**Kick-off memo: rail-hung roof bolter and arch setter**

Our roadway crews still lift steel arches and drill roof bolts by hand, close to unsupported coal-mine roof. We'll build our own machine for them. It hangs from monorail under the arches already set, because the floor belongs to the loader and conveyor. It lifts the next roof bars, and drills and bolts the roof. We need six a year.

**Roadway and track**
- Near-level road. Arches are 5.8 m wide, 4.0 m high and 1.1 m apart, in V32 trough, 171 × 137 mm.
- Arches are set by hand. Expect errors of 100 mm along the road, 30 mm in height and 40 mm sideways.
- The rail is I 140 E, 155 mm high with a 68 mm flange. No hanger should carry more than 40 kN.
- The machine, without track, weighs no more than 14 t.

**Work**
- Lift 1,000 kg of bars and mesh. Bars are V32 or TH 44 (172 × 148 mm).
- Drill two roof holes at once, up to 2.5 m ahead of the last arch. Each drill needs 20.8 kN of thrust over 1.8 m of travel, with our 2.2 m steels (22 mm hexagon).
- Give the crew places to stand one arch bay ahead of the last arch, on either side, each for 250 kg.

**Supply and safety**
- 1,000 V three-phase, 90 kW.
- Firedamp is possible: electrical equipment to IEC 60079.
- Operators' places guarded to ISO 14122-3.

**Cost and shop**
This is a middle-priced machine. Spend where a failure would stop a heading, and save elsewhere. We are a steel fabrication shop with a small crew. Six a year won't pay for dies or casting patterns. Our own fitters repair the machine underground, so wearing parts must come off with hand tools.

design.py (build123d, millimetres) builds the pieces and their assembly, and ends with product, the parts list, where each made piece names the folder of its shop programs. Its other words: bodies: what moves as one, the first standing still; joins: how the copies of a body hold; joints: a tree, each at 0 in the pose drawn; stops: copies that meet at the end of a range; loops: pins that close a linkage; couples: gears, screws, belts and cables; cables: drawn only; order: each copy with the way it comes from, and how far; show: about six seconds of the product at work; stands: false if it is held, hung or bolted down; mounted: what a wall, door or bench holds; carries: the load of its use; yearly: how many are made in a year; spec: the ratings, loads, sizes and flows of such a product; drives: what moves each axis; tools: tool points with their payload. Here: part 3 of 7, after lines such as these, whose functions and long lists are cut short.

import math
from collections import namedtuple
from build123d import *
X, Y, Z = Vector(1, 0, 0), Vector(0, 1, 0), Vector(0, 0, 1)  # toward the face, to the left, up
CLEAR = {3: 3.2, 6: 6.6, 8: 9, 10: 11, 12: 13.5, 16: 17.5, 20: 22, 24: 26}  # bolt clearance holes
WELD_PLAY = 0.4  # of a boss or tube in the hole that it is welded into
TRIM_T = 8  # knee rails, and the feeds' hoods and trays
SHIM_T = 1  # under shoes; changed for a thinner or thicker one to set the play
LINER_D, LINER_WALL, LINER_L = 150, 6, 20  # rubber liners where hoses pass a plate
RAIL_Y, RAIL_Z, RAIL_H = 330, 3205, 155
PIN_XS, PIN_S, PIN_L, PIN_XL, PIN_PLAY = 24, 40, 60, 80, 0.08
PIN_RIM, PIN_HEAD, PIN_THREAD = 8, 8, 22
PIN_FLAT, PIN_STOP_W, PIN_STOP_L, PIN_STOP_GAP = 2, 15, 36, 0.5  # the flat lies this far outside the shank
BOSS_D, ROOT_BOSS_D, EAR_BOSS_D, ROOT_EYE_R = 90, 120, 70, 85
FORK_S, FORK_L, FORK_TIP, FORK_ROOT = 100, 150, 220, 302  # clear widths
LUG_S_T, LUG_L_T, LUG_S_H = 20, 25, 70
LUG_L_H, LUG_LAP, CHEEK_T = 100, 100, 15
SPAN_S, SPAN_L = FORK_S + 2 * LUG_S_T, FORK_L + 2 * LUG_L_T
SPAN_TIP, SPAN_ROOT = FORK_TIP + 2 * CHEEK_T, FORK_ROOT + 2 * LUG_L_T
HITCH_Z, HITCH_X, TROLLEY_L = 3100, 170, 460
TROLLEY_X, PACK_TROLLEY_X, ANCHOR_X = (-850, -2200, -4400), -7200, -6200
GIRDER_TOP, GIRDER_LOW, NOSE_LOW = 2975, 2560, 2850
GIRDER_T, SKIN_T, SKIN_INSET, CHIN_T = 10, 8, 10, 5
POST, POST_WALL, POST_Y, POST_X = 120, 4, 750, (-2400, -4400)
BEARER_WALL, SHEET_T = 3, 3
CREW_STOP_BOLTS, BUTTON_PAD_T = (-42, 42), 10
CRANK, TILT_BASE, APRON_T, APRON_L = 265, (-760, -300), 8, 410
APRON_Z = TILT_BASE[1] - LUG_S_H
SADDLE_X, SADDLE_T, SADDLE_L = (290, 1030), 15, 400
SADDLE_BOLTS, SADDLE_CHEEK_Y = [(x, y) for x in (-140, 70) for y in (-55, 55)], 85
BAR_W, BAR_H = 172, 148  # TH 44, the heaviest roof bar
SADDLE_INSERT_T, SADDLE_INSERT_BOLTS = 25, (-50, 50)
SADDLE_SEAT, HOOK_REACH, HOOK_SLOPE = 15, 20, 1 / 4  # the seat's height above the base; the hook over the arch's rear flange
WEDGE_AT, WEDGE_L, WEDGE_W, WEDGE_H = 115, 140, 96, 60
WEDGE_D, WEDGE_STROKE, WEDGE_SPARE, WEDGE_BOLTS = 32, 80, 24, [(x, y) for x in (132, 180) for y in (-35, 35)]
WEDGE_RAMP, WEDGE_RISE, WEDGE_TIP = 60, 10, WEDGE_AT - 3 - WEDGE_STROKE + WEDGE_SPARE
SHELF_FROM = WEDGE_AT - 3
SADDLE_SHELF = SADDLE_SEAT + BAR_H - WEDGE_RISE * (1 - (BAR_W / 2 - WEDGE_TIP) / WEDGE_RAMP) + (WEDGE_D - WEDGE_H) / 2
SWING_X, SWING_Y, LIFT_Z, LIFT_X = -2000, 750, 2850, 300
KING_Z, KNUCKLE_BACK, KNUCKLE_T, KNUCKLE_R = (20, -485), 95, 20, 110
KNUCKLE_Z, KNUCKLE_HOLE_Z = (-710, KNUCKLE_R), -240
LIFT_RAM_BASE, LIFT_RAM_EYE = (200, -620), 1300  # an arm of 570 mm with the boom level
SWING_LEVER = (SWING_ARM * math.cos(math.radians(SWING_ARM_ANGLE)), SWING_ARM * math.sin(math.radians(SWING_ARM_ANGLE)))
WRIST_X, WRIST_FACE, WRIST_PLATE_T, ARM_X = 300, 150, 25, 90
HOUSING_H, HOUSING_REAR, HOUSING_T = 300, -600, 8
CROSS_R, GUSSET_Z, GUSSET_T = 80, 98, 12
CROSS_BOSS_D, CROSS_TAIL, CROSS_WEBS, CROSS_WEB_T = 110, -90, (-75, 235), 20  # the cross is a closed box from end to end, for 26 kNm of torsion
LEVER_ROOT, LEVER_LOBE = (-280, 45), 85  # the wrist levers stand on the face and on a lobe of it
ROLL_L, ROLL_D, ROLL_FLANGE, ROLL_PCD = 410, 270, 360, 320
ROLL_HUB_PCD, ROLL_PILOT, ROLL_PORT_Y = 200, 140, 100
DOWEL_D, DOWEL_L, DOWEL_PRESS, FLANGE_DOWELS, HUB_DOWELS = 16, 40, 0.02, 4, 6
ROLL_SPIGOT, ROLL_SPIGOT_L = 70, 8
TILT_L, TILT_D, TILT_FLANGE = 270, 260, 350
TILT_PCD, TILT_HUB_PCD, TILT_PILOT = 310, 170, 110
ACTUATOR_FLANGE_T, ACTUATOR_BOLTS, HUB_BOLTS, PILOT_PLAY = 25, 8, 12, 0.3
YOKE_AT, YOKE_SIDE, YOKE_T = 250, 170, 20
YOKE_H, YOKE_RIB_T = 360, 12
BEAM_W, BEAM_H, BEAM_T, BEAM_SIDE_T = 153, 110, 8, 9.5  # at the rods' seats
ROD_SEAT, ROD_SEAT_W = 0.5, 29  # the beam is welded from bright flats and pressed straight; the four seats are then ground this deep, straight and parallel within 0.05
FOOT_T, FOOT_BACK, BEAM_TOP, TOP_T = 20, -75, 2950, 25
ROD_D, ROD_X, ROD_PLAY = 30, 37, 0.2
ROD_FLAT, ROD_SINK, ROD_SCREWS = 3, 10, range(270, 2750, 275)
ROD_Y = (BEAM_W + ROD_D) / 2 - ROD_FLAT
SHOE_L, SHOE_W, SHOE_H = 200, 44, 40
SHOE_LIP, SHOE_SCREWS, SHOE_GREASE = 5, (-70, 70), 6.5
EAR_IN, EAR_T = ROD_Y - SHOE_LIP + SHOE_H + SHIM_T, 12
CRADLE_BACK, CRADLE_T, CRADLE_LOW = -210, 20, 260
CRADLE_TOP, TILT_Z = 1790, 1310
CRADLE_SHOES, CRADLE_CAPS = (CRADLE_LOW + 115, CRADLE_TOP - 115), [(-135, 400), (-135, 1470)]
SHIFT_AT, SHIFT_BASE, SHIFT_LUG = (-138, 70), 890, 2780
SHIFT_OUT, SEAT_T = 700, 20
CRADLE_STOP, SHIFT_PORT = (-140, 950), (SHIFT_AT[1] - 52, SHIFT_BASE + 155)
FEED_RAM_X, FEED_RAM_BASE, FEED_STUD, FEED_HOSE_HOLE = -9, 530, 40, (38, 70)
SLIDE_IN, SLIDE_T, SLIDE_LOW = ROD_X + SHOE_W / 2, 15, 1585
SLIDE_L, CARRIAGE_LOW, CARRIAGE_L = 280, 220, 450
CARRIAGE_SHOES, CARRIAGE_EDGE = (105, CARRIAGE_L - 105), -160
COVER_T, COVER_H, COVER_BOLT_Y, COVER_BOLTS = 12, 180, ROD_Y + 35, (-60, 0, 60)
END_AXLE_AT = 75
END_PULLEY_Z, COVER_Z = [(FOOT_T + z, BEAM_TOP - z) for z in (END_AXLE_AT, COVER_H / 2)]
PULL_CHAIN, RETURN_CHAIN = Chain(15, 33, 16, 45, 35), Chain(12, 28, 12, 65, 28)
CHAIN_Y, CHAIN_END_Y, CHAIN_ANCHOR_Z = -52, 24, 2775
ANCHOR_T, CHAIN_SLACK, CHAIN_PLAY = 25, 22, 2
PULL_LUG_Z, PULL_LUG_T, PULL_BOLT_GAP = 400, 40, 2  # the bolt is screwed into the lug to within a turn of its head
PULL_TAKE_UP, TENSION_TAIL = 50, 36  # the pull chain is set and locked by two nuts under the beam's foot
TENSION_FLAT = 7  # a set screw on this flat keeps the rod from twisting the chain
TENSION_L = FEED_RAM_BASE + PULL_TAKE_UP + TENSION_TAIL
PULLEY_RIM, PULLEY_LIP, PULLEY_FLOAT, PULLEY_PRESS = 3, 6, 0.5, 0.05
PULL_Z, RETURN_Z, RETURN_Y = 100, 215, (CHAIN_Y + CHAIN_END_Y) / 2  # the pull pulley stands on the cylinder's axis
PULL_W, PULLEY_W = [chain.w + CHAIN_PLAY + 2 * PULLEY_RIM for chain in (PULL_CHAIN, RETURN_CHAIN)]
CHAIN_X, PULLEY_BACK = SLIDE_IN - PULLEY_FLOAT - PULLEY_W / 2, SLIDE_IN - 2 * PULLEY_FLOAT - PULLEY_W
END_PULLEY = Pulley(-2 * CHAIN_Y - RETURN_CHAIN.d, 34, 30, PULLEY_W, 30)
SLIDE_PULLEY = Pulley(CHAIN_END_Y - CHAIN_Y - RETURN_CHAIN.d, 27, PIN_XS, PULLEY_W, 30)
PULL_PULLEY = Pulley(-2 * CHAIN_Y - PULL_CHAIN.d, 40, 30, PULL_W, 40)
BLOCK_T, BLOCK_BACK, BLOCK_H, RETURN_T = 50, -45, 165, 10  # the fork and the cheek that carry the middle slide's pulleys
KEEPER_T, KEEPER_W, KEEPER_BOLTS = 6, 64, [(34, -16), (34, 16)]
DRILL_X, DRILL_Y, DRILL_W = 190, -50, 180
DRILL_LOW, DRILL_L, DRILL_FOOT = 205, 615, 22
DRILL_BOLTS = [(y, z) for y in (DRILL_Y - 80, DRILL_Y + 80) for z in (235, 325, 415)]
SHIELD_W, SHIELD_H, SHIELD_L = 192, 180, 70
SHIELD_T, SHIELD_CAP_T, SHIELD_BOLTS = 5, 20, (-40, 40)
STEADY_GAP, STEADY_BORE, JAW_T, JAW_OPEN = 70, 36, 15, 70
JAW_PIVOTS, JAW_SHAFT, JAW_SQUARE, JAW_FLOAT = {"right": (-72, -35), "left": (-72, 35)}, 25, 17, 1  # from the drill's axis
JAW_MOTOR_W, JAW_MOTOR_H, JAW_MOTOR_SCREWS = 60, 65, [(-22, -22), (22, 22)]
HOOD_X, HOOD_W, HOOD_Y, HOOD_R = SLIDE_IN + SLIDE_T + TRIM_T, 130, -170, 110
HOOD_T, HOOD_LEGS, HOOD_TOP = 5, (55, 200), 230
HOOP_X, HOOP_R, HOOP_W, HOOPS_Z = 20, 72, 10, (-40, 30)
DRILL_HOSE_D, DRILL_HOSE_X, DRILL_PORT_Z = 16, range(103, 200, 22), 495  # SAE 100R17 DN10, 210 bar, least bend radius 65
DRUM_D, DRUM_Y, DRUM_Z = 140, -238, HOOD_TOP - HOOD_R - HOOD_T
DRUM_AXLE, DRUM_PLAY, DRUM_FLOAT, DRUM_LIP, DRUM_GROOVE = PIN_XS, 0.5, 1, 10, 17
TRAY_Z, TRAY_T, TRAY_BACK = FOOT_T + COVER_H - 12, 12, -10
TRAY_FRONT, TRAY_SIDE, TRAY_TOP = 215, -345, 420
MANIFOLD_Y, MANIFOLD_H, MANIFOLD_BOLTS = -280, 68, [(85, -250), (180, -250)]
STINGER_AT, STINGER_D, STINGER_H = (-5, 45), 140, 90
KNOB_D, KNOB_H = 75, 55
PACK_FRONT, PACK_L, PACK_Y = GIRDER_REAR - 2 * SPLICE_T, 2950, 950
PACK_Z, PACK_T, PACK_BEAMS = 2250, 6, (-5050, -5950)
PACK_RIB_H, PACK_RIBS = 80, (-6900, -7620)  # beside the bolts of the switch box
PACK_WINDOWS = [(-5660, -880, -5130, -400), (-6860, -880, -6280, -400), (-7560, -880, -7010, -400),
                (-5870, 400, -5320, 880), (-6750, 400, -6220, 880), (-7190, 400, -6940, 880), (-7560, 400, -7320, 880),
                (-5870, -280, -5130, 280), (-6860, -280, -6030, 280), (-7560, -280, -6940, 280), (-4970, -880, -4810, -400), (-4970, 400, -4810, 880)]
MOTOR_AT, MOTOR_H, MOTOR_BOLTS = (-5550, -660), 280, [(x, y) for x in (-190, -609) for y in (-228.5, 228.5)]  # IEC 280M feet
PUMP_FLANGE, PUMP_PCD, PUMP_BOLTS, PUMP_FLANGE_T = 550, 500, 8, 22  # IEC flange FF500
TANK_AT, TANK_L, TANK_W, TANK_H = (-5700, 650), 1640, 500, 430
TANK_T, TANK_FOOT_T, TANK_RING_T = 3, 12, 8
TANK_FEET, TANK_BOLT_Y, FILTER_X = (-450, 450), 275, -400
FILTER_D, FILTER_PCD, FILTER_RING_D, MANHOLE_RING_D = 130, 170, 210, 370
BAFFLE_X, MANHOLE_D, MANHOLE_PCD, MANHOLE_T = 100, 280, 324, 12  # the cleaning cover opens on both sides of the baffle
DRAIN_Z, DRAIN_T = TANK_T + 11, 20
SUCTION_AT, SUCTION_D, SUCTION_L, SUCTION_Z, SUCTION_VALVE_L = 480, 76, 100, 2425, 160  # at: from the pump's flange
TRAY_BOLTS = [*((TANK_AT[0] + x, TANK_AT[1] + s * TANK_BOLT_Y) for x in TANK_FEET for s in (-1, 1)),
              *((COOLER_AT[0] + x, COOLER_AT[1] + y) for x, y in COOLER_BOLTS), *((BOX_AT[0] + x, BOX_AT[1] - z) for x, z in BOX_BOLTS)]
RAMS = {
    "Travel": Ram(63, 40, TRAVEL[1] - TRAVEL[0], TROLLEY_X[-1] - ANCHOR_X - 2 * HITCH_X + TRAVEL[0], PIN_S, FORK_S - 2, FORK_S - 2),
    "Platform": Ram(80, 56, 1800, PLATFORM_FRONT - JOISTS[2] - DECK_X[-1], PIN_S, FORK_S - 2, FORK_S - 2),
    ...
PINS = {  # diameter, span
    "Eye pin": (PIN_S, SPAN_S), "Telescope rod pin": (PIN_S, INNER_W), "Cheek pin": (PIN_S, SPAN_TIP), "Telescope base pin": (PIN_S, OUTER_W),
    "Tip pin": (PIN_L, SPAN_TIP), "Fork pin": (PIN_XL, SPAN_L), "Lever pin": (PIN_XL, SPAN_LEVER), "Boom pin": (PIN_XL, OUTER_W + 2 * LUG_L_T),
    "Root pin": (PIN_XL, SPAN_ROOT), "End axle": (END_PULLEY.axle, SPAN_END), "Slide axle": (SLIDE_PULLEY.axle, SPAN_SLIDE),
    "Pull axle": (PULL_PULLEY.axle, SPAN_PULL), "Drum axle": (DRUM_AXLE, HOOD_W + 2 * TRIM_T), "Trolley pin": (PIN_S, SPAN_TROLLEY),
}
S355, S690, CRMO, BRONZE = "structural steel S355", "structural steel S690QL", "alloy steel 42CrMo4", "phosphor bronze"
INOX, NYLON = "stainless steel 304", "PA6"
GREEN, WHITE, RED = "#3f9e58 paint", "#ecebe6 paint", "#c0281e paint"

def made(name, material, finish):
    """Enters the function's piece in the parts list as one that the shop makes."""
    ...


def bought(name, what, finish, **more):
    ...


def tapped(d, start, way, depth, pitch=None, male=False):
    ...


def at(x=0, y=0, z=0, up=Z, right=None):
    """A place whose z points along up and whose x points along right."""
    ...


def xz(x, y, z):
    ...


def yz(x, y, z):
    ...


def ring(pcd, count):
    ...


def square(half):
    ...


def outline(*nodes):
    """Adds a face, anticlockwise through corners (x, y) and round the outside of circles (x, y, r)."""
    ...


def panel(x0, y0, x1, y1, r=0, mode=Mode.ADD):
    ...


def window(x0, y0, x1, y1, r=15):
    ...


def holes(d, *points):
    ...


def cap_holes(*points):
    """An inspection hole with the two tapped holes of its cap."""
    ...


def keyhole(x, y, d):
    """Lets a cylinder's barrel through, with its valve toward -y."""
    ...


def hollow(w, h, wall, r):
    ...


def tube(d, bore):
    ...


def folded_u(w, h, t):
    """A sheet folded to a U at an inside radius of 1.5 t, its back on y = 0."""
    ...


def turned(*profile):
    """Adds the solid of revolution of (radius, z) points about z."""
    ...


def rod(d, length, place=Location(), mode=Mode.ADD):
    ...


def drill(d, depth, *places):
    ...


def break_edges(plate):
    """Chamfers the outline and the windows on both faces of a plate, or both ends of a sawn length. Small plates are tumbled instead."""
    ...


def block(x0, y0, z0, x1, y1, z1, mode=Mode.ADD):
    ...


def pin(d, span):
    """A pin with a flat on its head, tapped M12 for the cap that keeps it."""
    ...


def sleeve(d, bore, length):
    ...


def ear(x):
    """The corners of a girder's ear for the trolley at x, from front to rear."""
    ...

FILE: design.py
@made("Saddle insert", S355, GREEN)
def make_saddle_insert():
    """Raises a V32 bar to the hook and the wedge; it is taken out for TH 44"""
    with BuildPart() as p:
        with BuildSketch():
            RectangleRounded(140, 60, 10)
            holes(CLEAR[12], *[(x, 0) for x in SADDLE_INSERT_BOLTS])
        extrude(amount=SADDLE_INSERT_T / 2, both=True)
    return p.part


@made("Saddle cheek", S355, GREEN)
def make_saddle_cheek():
    end, edge, top = SADDLE_L / 2, -BAR_W / 2, SADDLE_SEAT + BAR_H
    throat, lip = edge - 8, edge + HOOK_REACH
    with BuildPart() as p:
        with BuildSketch():
            # The notch takes the TH 44 trough, whose rear flange is pushed under the sloping hook
            outline((-end, 0), (end, 0), (end, SADDLE_SHELF), (SHELF_FROM, SADDLE_SHELF), (SHELF_FROM, top - 40), (62, SADDLE_SEAT), (-38, SADDLE_SEAT),
                    (lip, top - 30), (throat, top - 30), (throat, top - 8 * HOOK_SLOPE), (lip, top + HOOK_REACH * HOOK_SLOPE), (lip, top + 32),
                    (-135, top + 32), (-155, 45), (-175, 45), (-180, 125), (-end, 125))
            holes(26, (145, 60))
        extrude(amount=SADDLE_T / 2, both=True)
        break_edges(p)
    return p.part


@made("Saddle shelf", S355, GREEN)
def make_saddle_shelf():
    with BuildPart() as p:
        with BuildSketch():
            panel(SHELF_FROM, SADDLE_T / 2 - SADDLE_CHEEK_Y, SADDLE_L / 2, SADDLE_CHEEK_Y - SADDLE_T / 2)
            holes(12, *WEDGE_BOLTS)
        extrude(amount=SEAT_T / 2, both=True)
    return p.part


WEDGE = "hydraulic wedge clamp 40/32 x 80, self-locking, with check valve"


@bought("Wedge barrel", WEDGE, GREEN)
def make_wedge_barrel():
    """In the saddle's frame, standing on z = 0."""
    with BuildPart() as p:
        block(WEDGE_AT, -WEDGE_W / 2, 0, WEDGE_AT + WEDGE_L, WEDGE_W / 2, WEDGE_H)
        drill(WEDGE_D + 0.2, 35, yz(WEDGE_AT, 0, WEDGE_H / 2))
        drill(40, WEDGE_STROKE + 17, yz(WEDGE_AT + 35, 0, WEDGE_H / 2))
        drill(CLEAR[12], WEDGE_H, *[at(x, y) for x, y in WEDGE_BOLTS])
    return p.part


@bought("Wedge bolt", WEDGE, "chrome")
def make_wedge_bolt():
    """Along x, driven out as far as the arch lets it."""
    piston, r = WEDGE_AT + 35 + WEDGE_SPARE, WEDGE_D / 2
    with BuildPart() as p:
        rod(WEDGE_D, piston - WEDGE_TIP, yz(WEDGE_TIP, 0, 0))
        rod(39.8, 17, yz(piston, 0, 0))
        with BuildSketch(Plane.XZ):
            outline((WEDGE_TIP, -r - WEDGE_RISE), (WEDGE_TIP + 2 * WEDGE_RAMP, -r - WEDGE_RISE), (WEDGE_TIP, WEDGE_RISE - r))
        extrude(amount=r, both=True, mode=Mode.SUBTRACT)
    return p.part


# ================================================================ Knuckle: about the swing axis, at the height of the lift pin
@made("Knuckle side", S355, GREEN)
def make_knuckle_side():
    with BuildPart() as p:
        with BuildSketch():
            outline((KNUCKLE_BACK, KNUCKLE_Z[0]), (*LIFT_RAM_BASE, LIFT_RAM_BASE[1] - KNUCKLE_Z[0]), (LIFT_X, 0, KNUCKLE_R),
                    (KNUCKLE_BACK, KNUCKLE_Z[1]))
            holes(PIN_XL, (LIFT_X, 0), LIFT_RAM_BASE)
        extrude(amount=LUG_L_T / 2, both=True)
        break_edges(p)
    return p.part


@made("Knuckle back", S355, GREEN)
def make_knuckle_back():
    with BuildPart() as p:
        with BuildSketch():
            panel(-FORK_ROOT / 2, KNUCKLE_Z[0], FORK_ROOT / 2, KNUCKLE_Z[1])
            holes(LINER_D, (0, KNUCKLE_HOLE_Z))
        extrude(amount=KNUCKLE_T / 2, both=True)
        break_edges(p)
    return p.part


@made("Knuckle tongue", S355, GREEN)
def make_knuckle_tongue():
    with BuildPart() as p:
        with BuildSketch():
            outline((KNUCKLE_BACK, -FORK_ROOT / 2), (KNUCKLE_BACK, FORK_ROOT / 2), (0, 0, ROOT_EYE_R + 5))
            holes(ROOT_BOSS_D + WELD_PLAY, (0, 0))
        extrude(amount=LUG_L_T / 2, both=True)
        break_edges(p)
    return p.part


@made("Swing lever", S355, GREEN)
def make_swing_lever():
    """An upper tongue that reaches round the knuckle's outer side to the cylinder's eye."""
    with BuildPart() as p:
        with BuildSketch():
            outline((KNUCKLE_BACK, -FORK_ROOT / 2), (KNUCKLE_BACK, SPAN_ROOT / 2), (235, SPAN_ROOT / 2), (235, 310), (*SWING_LEVER, ROOT_EYE_R),
                    (0, 270, 100), (0, 0, ROOT_EYE_R + 5))
            holes(ROOT_BOSS_D + WELD_PLAY, (0, 0))
            holes(PIN_XL, SWING_LEVER)
        extrude(amount=LUG_L_T / 2, both=True)
        break_edges(p)
    return p.part


# ================================================================ Wrist
@made("Cross side", S355, GREEN)
def make_cross_side():
    with BuildPart() as p:
        with BuildSketch():
            outline((CROSS_TAIL, CROSS_R), (CROSS_TAIL, -CROSS_R - KNUCKLE_T), (0, -CRANK, 45), (ARM_X, -CROSS_R - KNUCKLE_T), (ARM_X, -CROSS_R),
                    (WRIST_X + 25, -CROSS_R), (WRIST_X + 25, CROSS_R))
            holes(CROSS_BOSS_D + WELD_PLAY, (0, 0))
            holes(PIN_S, (0, -CRANK))
        extrude(amount=LUG_S_T / 2, both=True)
        break_edges(p)
    return p.part


@made("Cross tongue", S355, GREEN)
def make_cross_tongue():
    """The floor of the cross; its tail lies between the cranks."""
    with BuildPart() as p:
        with BuildSketch():
            outline((ARM_X, -SPAN_S / 2), (WRIST_X, 0, SPAN_S / 2), (ARM_X, SPAN_S / 2))
            panel(CROSS_TAIL, -FORK_S / 2, ARM_X, FORK_S / 2)
            holes(BOSS_D + WELD_PLAY, (WRIST_X, 0))
        extrude(amount=KNUCKLE_T / 2, both=True)
        break_edges(p)
    return p.part


@made("Cross top", S355, GREEN)
def make_cross_top():
    with BuildPart() as p:
        with BuildSketch():
            outline((CROSS_TAIL, -SPAN_S / 2), (WRIST_X, 0, SPAN_S / 2), (CROSS_TAIL, SPAN_S / 2))
            holes(BOSS_D + WELD_PLAY, (WRIST_X, 0))
            holes(26, (0, 0))  # for the grease gun
        extrude(amount=KNUCKLE_T / 2, both=True)
        break_edges(p)
    return p.part


@made("Cross diaphragm", S355, GREEN)
def make_cross_diaphragm():
    with BuildPart() as p:
        with BuildSketch():
            Rectangle(FORK_S, 2 * CROSS_R)
        extrude(amount=CROSS_WEB_T / 2, both=True)
    return p.part


@made("Housing gusset", S355, GREEN)
def make_housing_gusset():
    back = ARM_X + KNUCKLE_T
    with BuildPart() as p:
        with BuildSketch():
            outline((back, -SPAN_S / 2), (back, APRON_Z), (back + 25, APRON_Z), (back + 150, -SPAN_S / 2))
        extrude(amount=GUSSET_T / 2, both=True)
    return p.part


@made("Housing arm", S355, GREEN)
def make_housing_arm():
    side = TILT_BASE[1] - LUG_S_H
    with BuildPart() as p:
        with BuildSketch():
            outline((side, -HOUSING_H / 2), (-160, -HOUSING_H / 2), (-SPAN_S / 2, -120), (-SPAN_S / 2, CROSS_R), (-160, HOUSING_H / 2),
                    (side, HOUSING_H / 2))
            window(side + 25, -88, -150, 88)
        extrude(amount=KNUCKLE_T / 2, both=True)
        break_edges(p)
    return p.part


@made("Housing side", S355, GREEN)
def make_housing_side():
    with BuildPart() as p:
        with BuildSketch():
            panel(HOUSING_REAR, -HOUSING_H / 2, ARM_X + KNUCKLE_T, HOUSING_H / 2, 10)
            window(-130, -95, 70, 95)
            window(-575, -105, -495, 105)
            holes(50, (-200, 0))
        extrude(amount=HOUSING_T / 2, both=True)
        break_edges(p)
    return p.part


@made("Housing lid", S355, GREEN)
def make_housing_lid():
    side = TILT_BASE[1] - LUG_S_H
    with BuildPart() as p:
        with BuildSketch():
            outline((HOUSING_REAR, side), (ARM_X, side), (ARM_X, -170), (-350, -170), (HOUSING_REAR, -230))
            holes(PIN_S, (WRIST_X + TILT_BASE[0], TILT_BASE[1]))
        extrude(amount=CHEEK_T / 2, both=True)
        break_edges(p)
    return p.part


@made("Wrist face", S355, GREEN)
def make_wrist_face():
    with BuildPart() as p:
        with BuildSketch():
            outline((LEVER_ROOT[0], LEVER_LOBE), (LEVER_ROOT[0], -LEVER_LOBE), (0, 0, ROLL_FLANGE / 2 + 10))
            holes(16, *ring(ROLL_PCD, ACTUATOR_BOLTS))
            holes(DOWEL_D, *ring(ROLL_PCD, FLANGE_DOWELS))
            holes(ROLL_SPIGOT, (0, 0))
            holes(44, (ROLL_PORT_Y, 0))
        extrude(amount=WRIST_PLATE_T / 2, both=True)
        break_edges(p)
    return p.part


@made("Wrist fork", S355, GREEN)
def make_wrist_fork():
    with BuildPart() as p:
        with BuildSketch():
            outline((WRIST_FACE - WRIST_PLATE_T, -100), (WRIST_FACE - WRIST_PLATE_T, 100), (0, 0, 72))
            holes(PIN_L, (0, 0))
        extrude(amount=CHEEK_T / 2, both=True)
        break_edges(p)
    return p.part


@made("Wrist lever", S355, GREEN)
def make_wrist_lever():
    back = WRIST_FACE - WRIST_PLATE_T
    with BuildPart() as p:
        with BuildSketch():
            outline(*[(back, y) for y in LEVER_ROOT], (0, -CRANK, 45))
            holes(PIN_S, (0, -CRANK))
        extrude(amount=LUG_S_T / 2, both=True)
        break_edges(p)
    return p.part


@made("Yoke face", S355, WHITE)
def make_yoke_face():
    with BuildPart() as p:
        with BuildSketch():
            outline((YOKE_SIDE + YOKE_T, -YOKE_H / 2), (YOKE_SIDE + YOKE_T, YOKE_H / 2), (0, 0, YOKE_H / 2))
            holes(CLEAR[16], *ring(ROLL_HUB_PCD, HUB_BOLTS))
            holes(DOWEL_D, *ring(ROLL_HUB_PCD, HUB_DOWELS))
            holes(ROLL_PILOT + PILOT_PLAY, (0, 0))
        extrude(amount=WRIST_PLATE_T / 2, both=True)
        break_edges(p)
    return p.part


@made("Yoke side", S355, WHITE)
def make_yoke_side():
    with BuildPart() as p:
        with BuildSketch():
            outline((ROLL_L - YOKE_AT, -YOKE_H / 2), (ROLL_L - YOKE_AT, YOKE_H / 2), (0, 0, YOKE_H / 2))
            holes(16, *ring(TILT_PCD, ACTUATOR_BOLTS))
        extrude(amount=YOKE_T / 2, both=True)
        break_edges(p)
    return p.part


@made("Yoke rib", S355, WHITE)
def make_yoke_rib():
    with BuildPart() as p:
        with BuildSketch():
            outline((ROLL_L - YOKE_AT, 0), (ROLL_L - YOKE_AT, YOKE_SIDE), (0, YOKE_SIDE), (0, YOKE_SIDE - 40))
        extrude(amount=YOKE_RIB_T / 2, both=True)
    return p.part


def actuator_housing(length, d, flange, pcd):
    """A helical rotary actuator along z from its mounting face, with its load valve."""
    end = length - 27
    with BuildPart() as p:
        turned((0, 0), (flange / 2, 0), (flange / 2, ACTUATOR_FLANGE_T), (d / 2, ACTUATOR_FLANGE_T), (d / 2, end - 60), (d / 2 + 6, end - 55),
               (d / 2 + 6, end - 5), (d / 2, end),
               (60.1, end), (60.1, end - 40), (d / 2 - 25, end - 40), (d / 2 - 25, 60), (60.1, 60), (60.1, 20), (0, 20))
        block(d / 2 - 10, -32, 70, d / 2 + 16, 32, 160)
        drill(CLEAR[16], ACTUATOR_FLANGE_T, *[at(x, y) for x, y in ring(pcd, ACTUATOR_BOLTS)])
    return p.part


def actuator_shaft(length, d, pcd, pilot, pilot_l):
    end = length - 27
    with BuildPart() as p:
        turned((0, 21), (60, 21), (60, 60.2), (d / 2 - 35, 60.2), (d / 2 - 35, 80), (65, 80), (65, end - 60), (d / 2 - 35, end - 60),
               (d / 2 - 35, end - 40.2), (60, end - 40.2),
               (60, end + 1), (pcd / 2 + 22, end + 1), (pcd / 2 + 22, length), (pilot / 2, length), (pilot / 2, length + pilot_l - 2),
               (pilot / 2 - 2, length + pilot_l),
               (0, length + pilot_l))
        drill(16, 26, *[at(x, y, length, -Z) for x, y in ring(pcd, HUB_BOLTS)])
    return p.part


ROLL = "helical rotary actuator 360 deg, 12000 Nm at 180 bar, holding 32000 Nm, with load valve and dowelled flanges"
TILT = "helical rotary actuator 180 deg, 8000 Nm at 180 bar, holding 20000 Nm, with load valve"


@bought("Roll housing", ROLL, WHITE)
def make_roll_housing():
    with BuildPart() as p:
        add(actuator_housing(ROLL_L, ROLL_D, ROLL_FLANGE, ROLL_PCD))
        rod(ROLL_SPIGOT - PIN_PLAY, ROLL_SPIGOT_L, at(up=-Z))
        drill(DOWEL_D, ACTUATOR_FLANGE_T, *[at(x, y) for x, y in ring(ROLL_PCD, FLANGE_DOWELS)])
    return p.part


@bought("Roll shaft", ROLL, "#3a3d36 paint", threads=[tapped(16, (x, y, ROLL_L), -Z, 26) for x, y in ring(ROLL_HUB_PCD, HUB_BOLTS)])
def make_roll_shaft():
    with BuildPart() as p:
        add(actuator_shaft(ROLL_L, ROLL_D, ROLL_HUB_PCD, ROLL_PILOT, WRIST_PLATE_T))
        drill(DOWEL_D, DOWEL_L / 2 + 2, *[at(x, y, ROLL_L, -Z) for x, y in ring(ROLL_HUB_PCD, HUB_DOWELS)])
    return p.part


@bought("Dowel", "hardened dowel pin with extractor thread ISO 8735, 16 m6 x 40", "steel")
def make_dowel():
    r, end = (DOWEL_D + DOWEL_PRESS) / 2, DOWEL_L / 2
    with BuildPart() as p:
        turned((0, -end), (r - 1, -end), (r, 3 - end), (r, end), (4, end), (4, end - 16), (0, end - 16))
    return p.part


@bought("Tilt housing", TILT, WHITE)
def make_tilt_housing():
    return actuator_housing(TILT_L, TILT_D, TILT_FLANGE, TILT_PCD)


@bought("Tilt shaft", TILT, WHITE, threads=[tapped(16, (x, y, TILT_L), -Z, 26) for x, y in ring(TILT_HUB_PCD, HUB_BOLTS)])
def make_tilt_shaft():
    return actuator_shaft(TILT_L, TILT_D, TILT_HUB_PCD, TILT_PILOT, CRADLE_T)


# ================================================================ Feed: cradle
@made("Cradle side", S355, WHITE)
def make_cradle_side():
    low, top, tip = CRADLE_LOW, CRADLE_TOP, -ROD_X + SHOE_W / 2 + 8
    with BuildPart() as p:
        with BuildSketch():
            outline((CRADLE_BACK + 30, low), (tip, low), (tip, low + 230), (-72, low + 230), (-72, top - 230), (tip, top - 230), (tip, top),
                    (CRADLE_BACK, top), (CRADLE_BACK, low + 30))
            holes(CLEAR[12], *[(-ROD_X, z + dz) for z in CRADLE_SHOES for dz in SHOE_SCREWS])
            holes(8, *[(-ROD_X, z) for z in CRADLE_SHOES])
            holes(6, *[(CRADLE_STOP[0], CRADLE_STOP[1] + z) for z in CREW_STOP_BOLTS])
            cap_holes(*CRADLE_CAPS)
        extrude(amount=EAR_T / 2, both=True)
        break_edges(p)
    return p.part


@made("Cradle back", S355, WHITE)
def make_cradle_back():
    with BuildPart() as p:
        with BuildSketch():
            panel(-EAR_IN, CRADLE_LOW + 30, EAR_IN, CRADLE_TOP)
            holes(CLEAR[16], *[(y, TILT_Z + z) for y, z in ring(TILT_HUB_PCD, HUB_BOLTS)])
            holes(TILT_PILOT + PILOT_PLAY, (0, TILT_Z))
            holes(44, SHIFT_PORT)
            window(-80, 380, 80, 820, 60)
        extrude(amount=CRADLE_T / 2, both=True)
        break_edges(p)
    return p.part


@made("Cradle seat", S355, WHITE)
def make_cradle_seat():
    with BuildPart() as p:
        with BuildSketch():
            panel(CRADLE_BACK + CRADLE_T, -EAR_IN, -75, EAR_IN)
            holes(CLEAR[20], SHIFT_AT)
        extrude(amount=SEAT_T / 2, both=True)
        break_edges(p)
    return p.part


@made("Cradle end", S355, WHITE)
def make_cradle_end():
    with BuildPart() as p:
        with BuildSketch():
            panel(CRADLE_BACK + CRADLE_T, -EAR_IN, -75, EAR_IN)
            keyhole(*SHIFT_AT, ram_sizes(RAMS["Shift"])[0])
        extrude(amount=EAR_T / 2, both=True)
    return p.part


@made("Shoe", BRONZE, "bronze")
def make_shoe():
    """Its back lies on z = 0; the groove for the guide rod runs along x."""
    r = ROD_D / 2 + ROD_PLAY
    with BuildPart() as p:
        with BuildSketch(Plane.YZ):
            panel(-SHOE_W / 2, 0, SHOE_W / 2, SHOE_H)
            holes(2 * r, (0, SHOE_H - SHOE_LIP))
            window(-r, SHOE_H - SHOE_LIP, r, SHOE_H, 0)
        extrude(amount=SHOE_L / 2, both=True)
        drill(12, SHOE_H, *[at(x) for x in SHOE_SCREWS])
        drill(SHOE_GREASE, SHOE_H, at())
    return p.part


@made("Shoe shim", INOX, "stainless steel")
def make_shoe_shim():
    with BuildPart() as p:
        with BuildSketch():
            Rectangle(SHOE_L, SHOE_W)
            holes(CLEAR[12], *[(x, 0) for x in SHOE_SCREWS])
            holes(SHOE_GREASE, (0, 0))
        extrude(amount=SHIM_T / 2, both=True)
    return p.part


# ================================================================ Feed: beam
@made("Feed beam", S355, WHITE)
def make_feed_beam():
    """The back of the trough, between its two sides."""
    with BuildPart() as p:
        with BuildSketch():
            panel(BEAM_SIDE_T - BEAM_W / 2, FOOT_T, BEAM_W / 2 - BEAM_SIDE_T, BEAM_TOP)
            holes(END_PULLEY.axle, *[(0, z) for z in END_PULLEY_Z])
        extrude(amount=BEAM_T / 2, both=True)
        break_edges(p)
    return p.part


@made("Beam side", S355, WHITE)
def make_beam_side():
    """Along z; the rods' seats lie on y = 0."""
    with BuildPart() as p:
        with BuildSketch(Plane.XY.offset(FOOT_T)):
            panel(-BEAM_H / 2, -BEAM_SIDE_T, BEAM_H / 2, 0)
            panel(ROD_SEAT_W - BEAM_H / 2, 0, BEAM_H / 2 - ROD_SEAT_W, ROD_SEAT)
        extrude(amount=BEAM_TOP - FOOT_T)
        drill(FEED_HOSE_HOLE[0], BEAM_SIDE_T + ROD_SEAT, xz(0, ROD_SEAT, FEED_HOSE_HOLE[1]))
        drill(8, BEAM_SIDE_T, *[xz(x, 0, z) for x in (-ROD_X, ROD_X) for z in ROD_SCREWS])
    return p.part


@bought("Guide rod", "hardened, hard-chromed guide rail 30 h7 with a flat and counterbored holes", "chrome")
def make_guide_rod():
    r = ROD_D / 2
    with BuildPart() as p:
        with BuildSketch(Plane.XY.offset(FOOT_T + 1)):
            Circle(r)
            window(-r, -r, r, ROD_FLAT - r, 0)
        extrude(amount=BEAM_TOP - FOOT_T - 2)
        drill(CLEAR[8], ROD_D, *[xz(0, r, z) for z in ROD_SCREWS])
        drill(14, ROD_SINK, *[xz(0, r, z) for z in ROD_SCREWS])
    return p.part


@made("Beam foot", S355, WHITE)
def make_beam_foot():
    with BuildPart() as p:
        with BuildSketch():
            panel(FOOT_BACK, -150, 80, 150, 15)
            holes(50, (FEED_RAM_X, 0))  # lets water and cuttings out
            holes(CLEAR[16], (FEED_RAM_X, -CHAIN_Y))
        extrude(amount=FOOT_T / 2, both=True)
        drill(12, FEED_RAM_X - FOOT_BACK, yz(FOOT_BACK, -CHAIN_Y, 0))
        break_edges(p)
    return p.part


STEADY_NOSE = [(DRILL_X + x, DRILL_Y + y) for x, y in ((-40, -85), (35, -62), (35, 62), (-40, 85))]


def steady_holes():
    """The notch through which steels and bolts are laid in, and the holes for the jaws' actuators."""
    with Locations((DRILL_X, DRILL_Y)):
        holes(STEADY_GAP, (0, 0))
        window(0, -STEADY_GAP / 2, STEADY_GAP, STEADY_GAP / 2, 0)
        holes(JAW_SHAFT + 1, *JAW_PIVOTS.values())
        with Locations(*JAW_PIVOTS.values()):
            holes(8, *JAW_MOTOR_SCREWS)


@made("Beam top", S355, WHITE)
def make_beam_top():
    with BuildPart() as p:
        with BuildSketch():
            outline((-70, -110, 20), (50, -148), *STEADY_NOSE, (80, 45), (50, 125, 20), (-70, 110, 20))
            steady_holes()
        extrude(amount=TOP_T / 2, both=True)
        break_edges(p)
    return p.part


@made("Stinger", S355, WHITE)
def make_stinger():
    r, knob, top = STINGER_D / 2, KNOB_D / 2, STINGER_H + KNOB_H
    with BuildPart() as p:
        turned((0, 0), (r, 0), (r, STINGER_H - 25), (r - 15, STINGER_H), (knob, STINGER_H), (knob, top - 5), (knob - 5, top), (0, top))
    return p.part


@made("Steady jaw", S355, WHITE)
def make_steady_jaw():
    """Half of the drill steel's guide, about the drill's axis; a wearing part."""
    with BuildPart() as p:
        with BuildSketch():
            outline((-35, JAW_FLOAT / 2), (35, JAW_FLOAT / 2), (35, 30), (10, 50), (*JAW_PIVOTS["left"], 28))
            holes(STEADY_BORE, (0, 0))
            with Locations(JAW_PIVOTS["left"]):
                RectangleRounded(JAW_SQUARE + PILOT_PLAY, JAW_SQUARE + PILOT_PLAY, 1, mode=Mode.SUBTRACT)
        extrude(amount=JAW_T / 2, both=True)
    return p.part


JAW_MOTOR = "hydraulic vane actuator 70 deg, 100 Nm at 180 bar, with load valve"
JAW_TOP = TOP_T + JAW_FLOAT + JAW_T


@bought("Jaw housing", JAW_MOTOR, WHITE)
def make_jaw_housing():
    with BuildPart() as p:
        with BuildSketch():
            RectangleRounded(JAW_MOTOR_W, JAW_MOTOR_W, 5)
            holes(CLEAR[8], *JAW_MOTOR_SCREWS)
        extrude(amount=-JAW_MOTOR_H)
        drill(JAW_SHAFT + 0.1, JAW_MOTOR_H - 7, at(up=-Z))
        drill(48, 30, at(z=-15, up=-Z))
    return p.part


@bought("Jaw shaft", JAW_MOTOR, "steel", threads=[tapped(16, (0, 0, JAW_TOP - 1), Z, 20, male=True)])
def make_jaw_shaft():
    with BuildPart() as p:
        rod(JAW_SHAFT, TOP_T + JAW_FLOAT + 56, at(z=-56))
        rod(47.8, 29.8, at(z=-44.9))
        with BuildSketch():
            RectangleRounded(JAW_SQUARE, JAW_SQUARE, 1.5)
        extrude(amount=JAW_TOP - 1)
        rod(16, JAW_TOP + 19)
    return p.part


@made("Chain anchor", S355, WHITE)
def make_chain_anchor():
    side = BEAM_W / 2 - BEAM_SIDE_T
    with BuildPart() as p:
        with BuildSketch():
            panel(BEAM_T - BEAM_H / 2, -side, PULLEY_BACK, side)
            panel(0, CHAIN_END_Y - 20, BEAM_H / 2, CHAIN_END_Y + 18)
            holes(CLEAR[20], (FEED_RAM_X, 0))  # the lower one is the cylinder's seat and guides the pull chain's rod
            holes(CLEAR[16], (FEED_RAM_X, -CHAIN_Y))
            holes(CLEAR[12], (CHAIN_X, CHAIN_END_Y))
        extrude(amount=ANCHOR_T / 2, both=True)
    return p.part


def chain_bolt(chain):
    with BuildPart() as p:
        block(-chain.w / 2, -chain.bolt / 2 - 1, 0, chain.w / 2, chain.bolt / 2 + 1, chain.clevis)
        rod(chain.bolt, chain.stud, at(up=-Z))
    return p.part


@bought("Chain bolt", "leaf chain anchor bolt M12 for LH 0866, grade 10.9", "blackened steel",
        threads=[tapped(12, (0, 0, 0), -Z, RETURN_CHAIN.stud, male=True)])
def make_chain_bolt():
    return chain_bolt(RETURN_CHAIN)


@bought("Pull bolt", "leaf chain anchor bolt M16 for LH 1066, grade 10.9", "blackened steel",
        threads=[tapped(16, (0, 0, 0), -Z, PULL_CHAIN.stud, male=True)])
def make_pull_bolt():
    return chain_bolt(PULL_CHAIN)


@bought("Tension bolt", f"leaf chain anchor rod M16 x {TENSION_L} for LH 1066, grade 10.9", "blackened steel",
        threads=[tapped(16, (0, 0, -TENSION_L), Z, TENSION_TAIL + PULL_TAKE_UP + 10, male=True)])
def make_tension_bolt():
    with BuildPart() as p:
        add(chain_bolt(PULL_CHAIN._replace(stud=TENSION_L)))
        r = PULL_CHAIN.bolt / 2
        block(-r, -r, -TENSION_L, -TENSION_FLAT, r, FOOT_T - FEED_RAM_BASE, Mode.SUBTRACT)
    return p.part


@made("Shift lug", S355, WHITE)
def make_shift_lug():
    with BuildPart() as p:
        with BuildSketch():
            outline((-BEAM_H / 2, -BEAM_W / 2), (-BEAM_H / 2, BEAM_W / 2), (*SHIFT_AT, 45), (-170, -BEAM_W / 2))
            holes(CLEAR[20], SHIFT_AT)
        extrude(amount=TOP_T / 2, both=True)
        break_edges(p)
    return p.part


@made("Shift rib", S355, WHITE)
def make_shift_rib():
    low = SHIFT_LUG + TOP_T
    with BuildPart() as p:
        with BuildSketch():
            outline((-170, low), (-BEAM_H / 2, low), (-BEAM_H / 2, BEAM_TOP), (-120, BEAM_TOP), (-170, low + 70))
        extrude(amount=EAR_T / 2, both=True)
    return p.part


@made("Pulley cover", S355, WHITE)
def make_pulley_cover():
    with BuildPart() as p:
        with BuildSketch():
            RectangleRounded(2 * COVER_BOLT_Y + 40, COVER_H, 12)
            holes(END_PULLEY.axle, (0, END_AXLE_AT - COVER_H / 2))
            holes(CLEAR[12], *[(s * COVER_BOLT_Y, z) for s in (-1, 1) for z in COVER_BOLTS])
        extrude(amount=COVER_T / 2, both=True)
        break_edges(p)
    return p.part


@made("Cover post", S355, WHITE)
def make_cover_post():
    with BuildPart() as p:
        with BuildSketch():
            Rectangle(2 * (COVER_BOLT_Y - ROD_Y) - ROD_D, COVER_H)
            holes(12, *[(0, z) for z in COVER_BOLTS])
        extrude(amount=SEAT_T / 2, both=True)
    return p.part


def pulley(size):
    """A flanged roller for the leaf chain."""
    r, rim, bore = size.tread / 2, size.tread / 2 + PULLEY_LIP, size.bore / 2
    with BuildPart() as p:
        turned((bore, 0), (rim, 0), (rim, PULLEY_RIM), (r, PULLEY_RIM), (r, size.w - PULLEY_RIM), (rim, size.w - PULLEY_RIM), (rim, size.w),
               (bore, size.w))
    return p.part


@made("End pulley", CRMO, "blackened steel")
def make_end_pulley():
    return pulley(END_PULLEY)


@made("Slide pulley", CRMO, "blackened steel")
def make_slide_pulley():
    return pulley(SLIDE_PULLEY)


@made("Pull pulley", CRMO, "blackened steel")
def make_pull_pulley():
    return pulley(PULL_PULLEY)


@bought("Pull bush", "fibre-wound plain bush with lip seals 30 x 40 x 40", "bronze")
def make_pull_bush():
    return sleeve(PULL_PULLEY.bore + PULLEY_PRESS, PULL_PULLEY.axle, PULL_PULLEY.bush)


@bought("End bush", "wrapped dry bush 30 x 34 x 30, ISO 3547", "bronze")
def make_end_bush():
    return sleeve(END_PULLEY.bore + PULLEY_PRESS, END_PULLEY.axle, END_PULLEY.bush)


@bought("Slide bush", "wrapped dry bush 24 x 27 x 30, ISO 3547", "bronze")
def make_slide_bush():
    return sleeve(SLIDE_PULLEY.bore + PULLEY_PRESS, SLIDE_PULLEY.axle, SLIDE_PULLEY.bush)


@made("End axle", CRMO, "blackened steel")
def make_end_axle():
    return pin(*PINS["End axle"])


@made("Slide axle", CRMO, "blackened steel")
def make_slide_axle():
    return pin(*PINS["Slide axle"])


@made("Pull axle", CRMO, "blackened steel")
def make_pull_axle():
    return pin(*PINS["Pull axle"])


@made("Drum axle", CRMO, "blackened steel")
def make_drum_axle():
    return pin(*PINS["Drum axle"])


def keeper(edge, t):
    with BuildPart() as p:
        with BuildSketch():
            panel(edge, -KEEPER_W / 2, 50, KEEPER_W / 2, 3)
            holes(CLEAR[10], *KEEPER_BOLTS)
        extrude(amount=t / 2, both=True)
    return p.part


@made("Axle stop", S355, WHITE)
def make_axle_stop():
    return keeper(PULL_PULLEY.axle / 2 + PIN_FLAT + PIN_STOP_GAP, PIN_HEAD)


@made("Axle keeper", S355, WHITE)
def make_axle_keeper():
    return keeper(-10, KEEPER_T)


@made("Axle spacer", S355, WHITE)
def make_axle_spacer():
    return sleeve(40, END_PULLEY.axle + 1, PULLEY_BACK + BEAM_H / 2 - BEAM_T)


@made("Hose tray", S355, WHITE)
def make_hose_tray():
    with BuildPart() as p:
        with BuildSketch():
            outline((SLIDE_IN + COVER_T, 30), (SLIDE_IN + COVER_T, -150), (TRAY_BACK, -180), (TRAY_BACK, TRAY_SIDE), (TRAY_FRONT, TRAY_SIDE),
                    (TRAY_FRONT, 30))
            holes(12, *MANIFOLD_BOLTS)
        extrude(amount=TRAY_T / 2, both=True)
        break_edges(p)
    return p.part


@made("Tray front", S355, WHITE)
def make_tray_front():
    with BuildPart() as p:
        with BuildSketch():
            outline((DRUM_Y, TRAY_Z), (30, TRAY_Z), (30, TRAY_TOP - 100), (-60, TRAY_TOP), (TRAY_SIDE + 20, TRAY_TOP - 40, 40),
                    (TRAY_SIDE + 55, TRAY_Z + 115, 75), (DRUM_Y, TRAY_Z + 40))
            holes(26, (DRUM_Y, TRAY_TOP - 70))
            Polygon((-185, TRAY_Z + 25), (-75, TRAY_Z + 25), (-125, TRAY_Z + 60), align=None, mode=Mode.SUBTRACT)
            with Locations((-45, TRAY_Z + 75)):
                RectangleRounded(90, 30, 8, rotation=-40, mode=Mode.SUBTRACT)
        extrude(amount=TRIM_T / 2, both=True)
        break_edges(p)
    return p.part


@made("Tray side", S355, WHITE)
def make_tray_side():
    with BuildPart() as p:
        with BuildSketch():
            RectangleRounded(TRAY_FRONT - TRAY_BACK, 90, 10)
        extrude(amount=TRIM_T / 2, both=True)
    return p.part


@bought("Hose manifold", "hose bulkhead block, 7 ways, 200 bar", WHITE)
def make_hose_manifold():
    with BuildPart() as p:
        block(TRAY_BACK, MANIFOLD_Y - 50, 0, TRAY_FRONT - 10, MANIFOLD_Y + 50, MANIFOLD_H)
        drill(CLEAR[12], MANIFOLD_H, *[at(x, y) for x, y in MANIFOLD_BOLTS])
    return p.part


@made("Hose drum", NYLON, "white plastic")
def make_hose_drum():
    """A roller with a groove for each hose; z from the hood's inner cheek."""
    rim = DRUM_D + 2 * DRUM_LIP
    with BuildPart() as p:
        with BuildSketch(Plane.XY.offset(DRUM_FLOAT)):
            tube(rim, DRUM_AXLE + DRUM_PLAY)
        extrude(amount=HOOD_W - 2 * DRUM_FLOAT)
        with BuildSketch(*[Plane.XY.offset(x - HOOD_X) for x in DRILL_HOSE_X]):
            tube(rim + 2, DRUM_D)
        extrude(amount=DRUM_GROOVE / 2, both=True, mode=Mode.SUBTRACT)
    return p.part

# ================================================================ Feed: middle slide and carriage, z from their lower ends
@made("Slide plate", S355, WHITE)
def make_slide_plate():
    with BuildPart() as p:
        with BuildSketch():
            outline((HOOD_Y - 35, 0), (EAR_IN + EAR_T, 0), (EAR_IN + EAR_T, SLIDE_L), (-EAR_IN - EAR_T, SLIDE_L), (HOOD_Y - 35, HOOD_TOP))
            holes(PULL_PULLEY.axle, (0, PULL_Z))
            holes(SLIDE_PULLEY.axle, (RETURN_Y, RETURN_Z))
            holes(10, *[(y, PULL_Z + z) for y, z in KEEPER_BOLTS])
        extrude(amount=SLIDE_T / 2, both=True)
        break_edges(p)
    return p.part


@made("Slide ear", S355, WHITE)
def make_slide_ear():
    with BuildPart() as p:
        with BuildSketch():
            panel(ROD_X - SHOE_W / 2 - 8, -SHOE_L / 2 - 5, SLIDE_IN, SHOE_L / 2 + 5)
            holes(CLEAR[12], *[(ROD_X, z) for z in SHOE_SCREWS])
            holes(8, (ROD_X, 0))
        extrude(amount=EAR_T / 2, both=True)
    return p.part


@made("Pulley block", S355, WHITE)
def make_pulley_block():
    half = PULL_W / 2 + PULLEY_FLOAT
    with BuildPart() as p:
        with BuildSketch():
            panel(BLOCK_BACK, 0, SLIDE_IN, BLOCK_H)
            window(FEED_RAM_X - half, FEED_STUD, FEED_RAM_X + half, BLOCK_H + 10, 5)
        extrude(amount=BLOCK_T / 2, both=True)
        drill(20, FEED_STUD, at(FEED_RAM_X, 0, 0, Y))
        drill(PULL_PULLEY.axle, SLIDE_IN - BLOCK_BACK, at(BLOCK_BACK, PULL_Z, 0, X))
        break_edges(p)
    return p.part


@made("Return cheek", S355, WHITE)
def make_return_cheek():
    with BuildPart() as p:
        with BuildSketch():
            outline((-BLOCK_T / 2, BLOCK_H), (BLOCK_T / 2, BLOCK_H), (RETURN_Y, RETURN_Z, 30))
            holes(SLIDE_PULLEY.axle, (RETURN_Y, RETURN_Z))
        extrude(amount=RETURN_T / 2, both=True)
    return p.part


@made("Steady plate", S355, WHITE)
def make_steady_plate():
    with BuildPart() as p:
        with BuildSketch():
            outline((SLIDE_IN + SLIDE_T, EAR_IN), (SLIDE_IN + SLIDE_T, -130), *STEADY_NOSE, (100, EAR_IN))
            steady_holes()
        extrude(amount=TOP_T / 2, both=True)
        break_edges(p)
    return p.part


@made("Hose hood", S355, WHITE)
def make_hose_hood():
    out = HOOD_R + HOOD_T
    with BuildPart() as p:
        with BuildSketch():
            panel(-out - HOOD_LEGS[0], -600, 600, 0, out)
            window(-HOOD_R - HOOD_LEGS[0], -600 + HOOD_T, 600 - HOOD_T, -HOOD_T, HOOD_R)
            panel(-400, -out - HOOD_LEGS[1], 0, 1, mode=Mode.INTERSECT)
        extrude(amount=HOOD_W)
    return p.part


@made("Hood cheek", S355, WHITE)
def make_hood_cheek():
    corner = (-HOOD_LEGS[0], -HOOD_R - HOOD_T)
    with BuildPart() as p:
        with BuildSketch():
            outline((20, 0), (*corner, HOOD_R + HOOD_T), (corner[0] - HOOD_R - HOOD_T, corner[1] - HOOD_LEGS[1]), (-90, corner[1] - HOOD_LEGS[1]),
                    (-50, -220), (20, -190))
            holes(DRUM_AXLE, (DRUM_Y - HOOD_Y, DRUM_Z - HOOD_TOP))
        extrude(amount=TRIM_T / 2, both=True)
        break_edges(p)
    return p.part


@made("Hose hoop", S355, WHITE)
def make_hose_hoop():
    with BuildPart() as p:
        with BuildSketch():
            tube(2 * (HOOP_R + HOOP_W), 2 * HOOP_R)
            panel(-30, -2 * HOOP_R, HOOD_X - TRIM_T - HOOP_X, 0, mode=Mode.INTERSECT)
        extrude(amount=TRIM_T / 2, both=True)
    return p.part


@made("Carriage plate", S355, WHITE)
def make_carriage_plate():
    with BuildPart() as p:
        with BuildSketch():
            panel(CARRIAGE_EDGE, 0, EAR_IN + EAR_T, CARRIAGE_L, 10)
            holes(12, *DRILL_BOLTS)
        extrude(amount=SLIDE_T / 2, both=True)
        break_edges(p)
    return p.part


@made("Chain lug", S355, WHITE)
def make_chain_lug():
    with BuildPart() as p:
        with BuildSketch():
            panel(26, CHAIN_Y - 13, SLIDE_IN, CHAIN_Y + 20)
            holes(CLEAR[12], (CHAIN_X, CHAIN_Y))
        extrude(amount=ANCHOR_T / 2, both=True)
    return p.part


@made("Pull lug", S355, WHITE)
def make_pull_lug():
    """Reaches into the beam beside the cylinder."""
    tip = FEED_RAM_X - 22
    with BuildPart() as p:
        with BuildSketch():
            outline((tip, -13), (SLIDE_IN, -13), (SLIDE_IN, 22), (25, 22), (10, 13), (tip, 13))
            holes(PULL_CHAIN.bolt, (FEED_RAM_X, 0))
        extrude(amount=PULL_LUG_T / 2, both=True)
    return p.part


@made("Drill shield", S355, WHITE)
def make_drill_shield():
    with BuildPart() as p:
        with BuildSketch():
            folded_u(SHIELD_W, SHIELD_H, SHIELD_T)
        extrude(amount=SHIELD_L)
        drill(CLEAR[10], SHIELD_T, *[at(x, 0, SHIELD_L / 2, Y) for x in SHIELD_BOLTS])
    return p.part


@made("Drill top", S355, RED)
def make_drill_top():
    with BuildPart() as p:
        with BuildSketch():
            RectangleRounded(190, 190, 15)
            holes(84, (0, 0))
            holes(CLEAR[10], *square(70))
        extrude(amount=SHIELD_CAP_T / 2, both=True)
        break_edges(p)
    return p.part


DRILL = "hydraulic drill motor 350 Nm, 500 rpm, with spindle and flushing head"


@bought("Drill body", DRILL, "#4d2c29 paint", grams=75000,
        threads=[*(tapped(10, (x, y, DRILL_L), -Z, 20) for x, y in square(70)),
                 *(tapped(10, (DRILL_W / 2, y, DRILL_L - SHIELD_L / 2), -X, 20) for y in SHIELD_BOLTS)])
def make_drill_body():
    """About its spindle, z from the carriage's lower end."""
    foot, low, gear = SLIDE_IN + SLIDE_T - DRILL_X, DRILL_LOW, DRILL_L - DRILL_W
    with BuildPart() as p:
        block(foot, -98, low, foot + DRILL_FOOT, 98, CARRIAGE_L)
        block(foot, -50, low + 30, -30, 50, CARRIAGE_L)
        turned((0, low), (45, low), (45, low + 30), (58, low + 35), (58, gear - 95), (62, gear - 90), (62, gear), (0, gear))
        block(-98, -145, gear + 20, 16, -70, DRILL_PORT_Z)
        with BuildSketch(Plane.XY.offset(gear)):
            RectangleRounded(DRILL_W, DRILL_W, 25)
        extrude(amount=DRILL_W)
        for y in (-28, 28):
            rod(30, 45, at(45, y, gear - 50, X))
        drill(70.2, 40, at(z=DRILL_L, up=-Z))
        drill(120, 40, at(z=DRILL_L - 40, up=-Z))
        drill(10, 20, *[at(x, y, DRILL_L, -Z) for x, y in square(70)], *[at(DRILL_W / 2, y, DRILL_L - SHIELD_L / 2, -X) for y in SHIELD_BOLTS])
        drill(CLEAR[12], DRILL_FOOT, *[at(foot, y - DRILL_Y, z, X) for y, z in DRILL_BOLTS])
    return p.part


@bought("Drill spindle", DRILL, "steel", grams=5000)
def make_drill_spindle():
    with BuildPart() as p:
        turned((0, -79.8), (55, -79.8), (55, -40.2), (35, -40.2), (35, 65), (32, 70), (0, 70))
        with BuildSketch(Plane.XY.offset(70)):
            RegularPolygon(11.1, 6, major_radius=False)  # socket for 22 mm hexagon drill steel and bolt nuts
        extrude(amount=-60, mode=Mode.SUBTRACT)
    return p.part


# ================================================================ Power pack
@made("Pack side", S355, GREEN)
def make_pack_side():
    rear = PACK_FRONT - PACK_L
    with BuildPart() as p:
        with BuildSketch():
            outline((rear, PACK_Z), (PACK_FRONT, PACK_Z), (PACK_FRONT, GIRDER_TOP), *ear(PACK_TROLLEY_X), (rear, GIRDER_TOP))
            holes(EAR_BOSS_D + WELD_PLAY, (PACK_TROLLEY_X, HITCH_Z))
            for k in range(4):
                window(PACK_FRONT - 620 - 720 * k, PACK_Z + 110, PACK_FRONT - 150 - 720 * k, GIRDER_TOP - 160, 80)
        extrude(amount=SKIN_T / 2, both=True)
        break_edges(p)
    return p.part


@made("Pack top", S355, GREEN)
def make_pack_top():
    with BuildPart() as p:
        with BuildSketch():
            panel(PACK_FRONT - PACK_L, SKIN_T / 2 - RAIL_Y, PACK_FRONT, RAIL_Y - SKIN_T / 2)
            for k in range(4):
                window(PACK_FRONT - 690 - 720 * k, -220, PACK_FRONT - 100 - 720 * k, 220, 80)
        extrude(amount=PACK_T / 2, both=True)
        break_edges(p)
    return p.part


@made("Pack tray", S355, GREEN)
def make_pack_tray():
    with BuildPart() as p:
        with BuildSketch():
            panel(PACK_FRONT - PACK_L, -PACK_Y, PACK_FRONT, PACK_Y, 40)
            holes(CLEAR[20], *[(MOTOR_AT[0] + x, MOTOR_AT[1] + y) for x, y in MOTOR_BOLTS])
            holes(CLEAR[12], *TRAY_BOLTS)
            for corners in PACK_WINDOWS:
                window(*corners, 60)
        extrude(amount=PACK_T / 2, both=True)
        break_edges(p)
    return p.part


@made("Pack beam", S355, GREEN)
def make_pack_beam():
    with BuildPart() as p:
        with BuildSketch():
            hollow(POST, POST, BEARER_WALL, 2 * BEARER_WALL)
        extrude(amount=2 * PACK_Y)
    return p.part


@made("Pack rib", S355, GREEN)
def make_pack_rib():
    with BuildPart() as p:
        with BuildSketch():
            outline((-PACK_Y, 0), (-PACK_Y, -PACK_RIB_H / 2), (-RAIL_Y, -PACK_RIB_H), (RAIL_Y, -PACK_RIB_H), (PACK_Y, -PACK_RIB_H / 2), (PACK_Y, 0))
        extrude(amount=PACK_T / 2, both=True)
        break_edges(p)
    return p.part


@bought("Motor", "flameproof three-phase motor IEC 280M B35, 1000 V 90 kW", GREEN, grams=750000)
def make_motor():
    with BuildPart() as p:
        rod(PUMP_FLANGE, PUMP_FLANGE_T, at(0, 0, MOTOR_H, -X))
        rod(400, 820, at(0, 0, MOTOR_H, -X))
        with BuildSketch(Plane.YZ.offset(-90)):
            with Locations((0, MOTOR_H)):
                with PolarLocations(215, 9, 18, 144, endpoint=True):
                    Rectangle(50, 10)
        extrude(amount=-700)
        rod(480, 190, at(-810, 0, MOTOR_H, -X))
        block(-670, -265, 0, -130, 265, 30)
        block(-650, -140, 30, -150, 140, 160)
        block(-440, -130, MOTOR_H + 180, -160, 130, MOTOR_H + 360)
        drill(CLEAR[20], 30, *[at(x, y) for x, y in MOTOR_BOLTS])
        drill(CLEAR[16], PUMP_FLANGE_T, *[at(0, y, MOTOR_H + z, -X) for y, z in ring(PUMP_PCD, PUMP_BOLTS)])
    return p.part


@bought("Pump", "load-sensing axial piston pump 180 cm3 limited to 170, 180 bar, with bell housing, coupling and flameproof 24 V dump valve", "dark grey paint", grams=150000)
def make_pump():
    with BuildPart() as p:
        turned((0, 0), (PUMP_FLANGE / 2, 0), (PUMP_FLANGE / 2, PUMP_FLANGE_T), (210, PUMP_FLANGE_T), (130, 200), (145, 200), (145, 225), (115, 225),
               (115, 420), (0, 420))
        block(-120, -120, 420, 120, 120, 540)
        block(-50, 100, 260, 50, 180, 460)
        rod(90, 50, at(120, 0, SUCTION_AT, X))
        drill(CLEAR[16], PUMP_FLANGE_T, *[at(x, y) for x, y in ring(PUMP_PCD, PUMP_BOLTS)])
    return p.part


@made("Tank shell", S355, GREEN)
def make_tank_shell():
    with BuildPart() as p:
        with BuildSketch():
            folded_u(TANK_W, TANK_H, TANK_T)
        extrude(amount=TANK_L)
        drill(SUCTION_D + WELD_PLAY, TANK_T, at(-TANK_W / 2, SUCTION_Z - PACK_Z - TANK_FOOT_T, MOTOR_AT[0] + SUCTION_AT - TANK_AT[0] + TANK_L / 2, X))
    return p.part


@made("Tank end", S355, GREEN)
def make_tank_end():
    with BuildPart() as p:
        with BuildSketch():
            RectangleRounded(TANK_W + 10, TANK_H, 5)
            holes(CLEAR[20], (0, DRAIN_Z - TANK_H / 2))
        extrude(amount=TANK_T / 2, both=True)
        break_edges(p)
    return p.part


@made("Tank lid", S355, GREEN)
def make_tank_lid():
    with BuildPart() as p:
        with BuildSketch():
            RectangleRounded(TANK_L + 30, TANK_W + 30, 15)
            holes(FILTER_RING_D + WELD_PLAY, (FILTER_X, 0))
            holes(MANHOLE_RING_D + WELD_PLAY, (BAFFLE_X, 0))
        extrude(amount=TANK_T / 2, both=True)
        break_edges(p)
    return p.part


def tank_ring(d, bore, pcd):
    """Welded into the lid, for the threads of what is bolted on."""
    with BuildPart() as p:
        with BuildSketch():
            tube(d, bore)
            holes(10, *ring(pcd, 4))
        extrude(amount=TANK_RING_T / 2, both=True)
        break_edges(p)
    return p.part


@made("Filter ring", S355, GREEN)
def make_filter_ring():
    return tank_ring(FILTER_RING_D, FILTER_D + 2, FILTER_PCD)


@made("Cover ring", S355, GREEN)
def make_cover_ring():
    return tank_ring(MANHOLE_RING_D, MANHOLE_D, MANHOLE_PCD)


@made("Suction pipe", S355, GREEN)
def make_suction_pipe():
    return sleeve(SUCTION_D, SUCTION_D - 10, SUCTION_L)


@bought("Suction valve", "ball valve DN65 with weld end and hose tail", "dark grey paint", grams=6000)
def make_suction_valve():
    with BuildPart() as p:
        rod(SUCTION_D, SUCTION_VALVE_L)
        rod(115, 90, at(z=35))
        rod(24, 95, at(z=80, up=Y))
        block(-12, 85, 68, 12, 95, 260)
        drill(SUCTION_D - 10, SUCTION_VALVE_L, at())
    return p.part


@made("Tank baffle", S355, GREEN)
def make_tank_baffle():
    """The oil passes over it, and round its cut corners."""
    half = TANK_W / 2 - TANK_T
    with BuildPart() as p:
        with BuildSketch():
            outline((80 - half, TANK_T), (half - 80, TANK_T), (half, 85), (half, 280), (-half, 280), (-half, 85))
        extrude(amount=SHEET_T / 2, both=True)
    return p.part


@made("Drain boss", S355, GREEN)
def make_drain_boss():
    return sleeve(50, 20, DRAIN_T)


@bought("Drain plug", "magnetic drain plug M20 with sealing ring", "zinc steel", threads=[tapped(20, (0, 0, 0), -Z, 16, male=True)])
def make_drain_plug():
    return make_bolt(20, 16)


@bought("Cleaning cover", "steel tank cleaning cover DIN 24339, 350, with gasket", GREEN)
def make_cleaning_cover():
    """Steel, like all that is exposed: light metal strikes sparks that ignite firedamp."""
    with BuildPart() as p:
        turned((0, 20), (120, 20), (135, 0), (175, 0), (175, MANHOLE_T), (140, MANHOLE_T), (125, 28), (0, 28))
        drill(CLEAR[10], MANHOLE_T, *[at(x, y) for x, y in ring(MANHOLE_PCD, 4)])
    return p.part
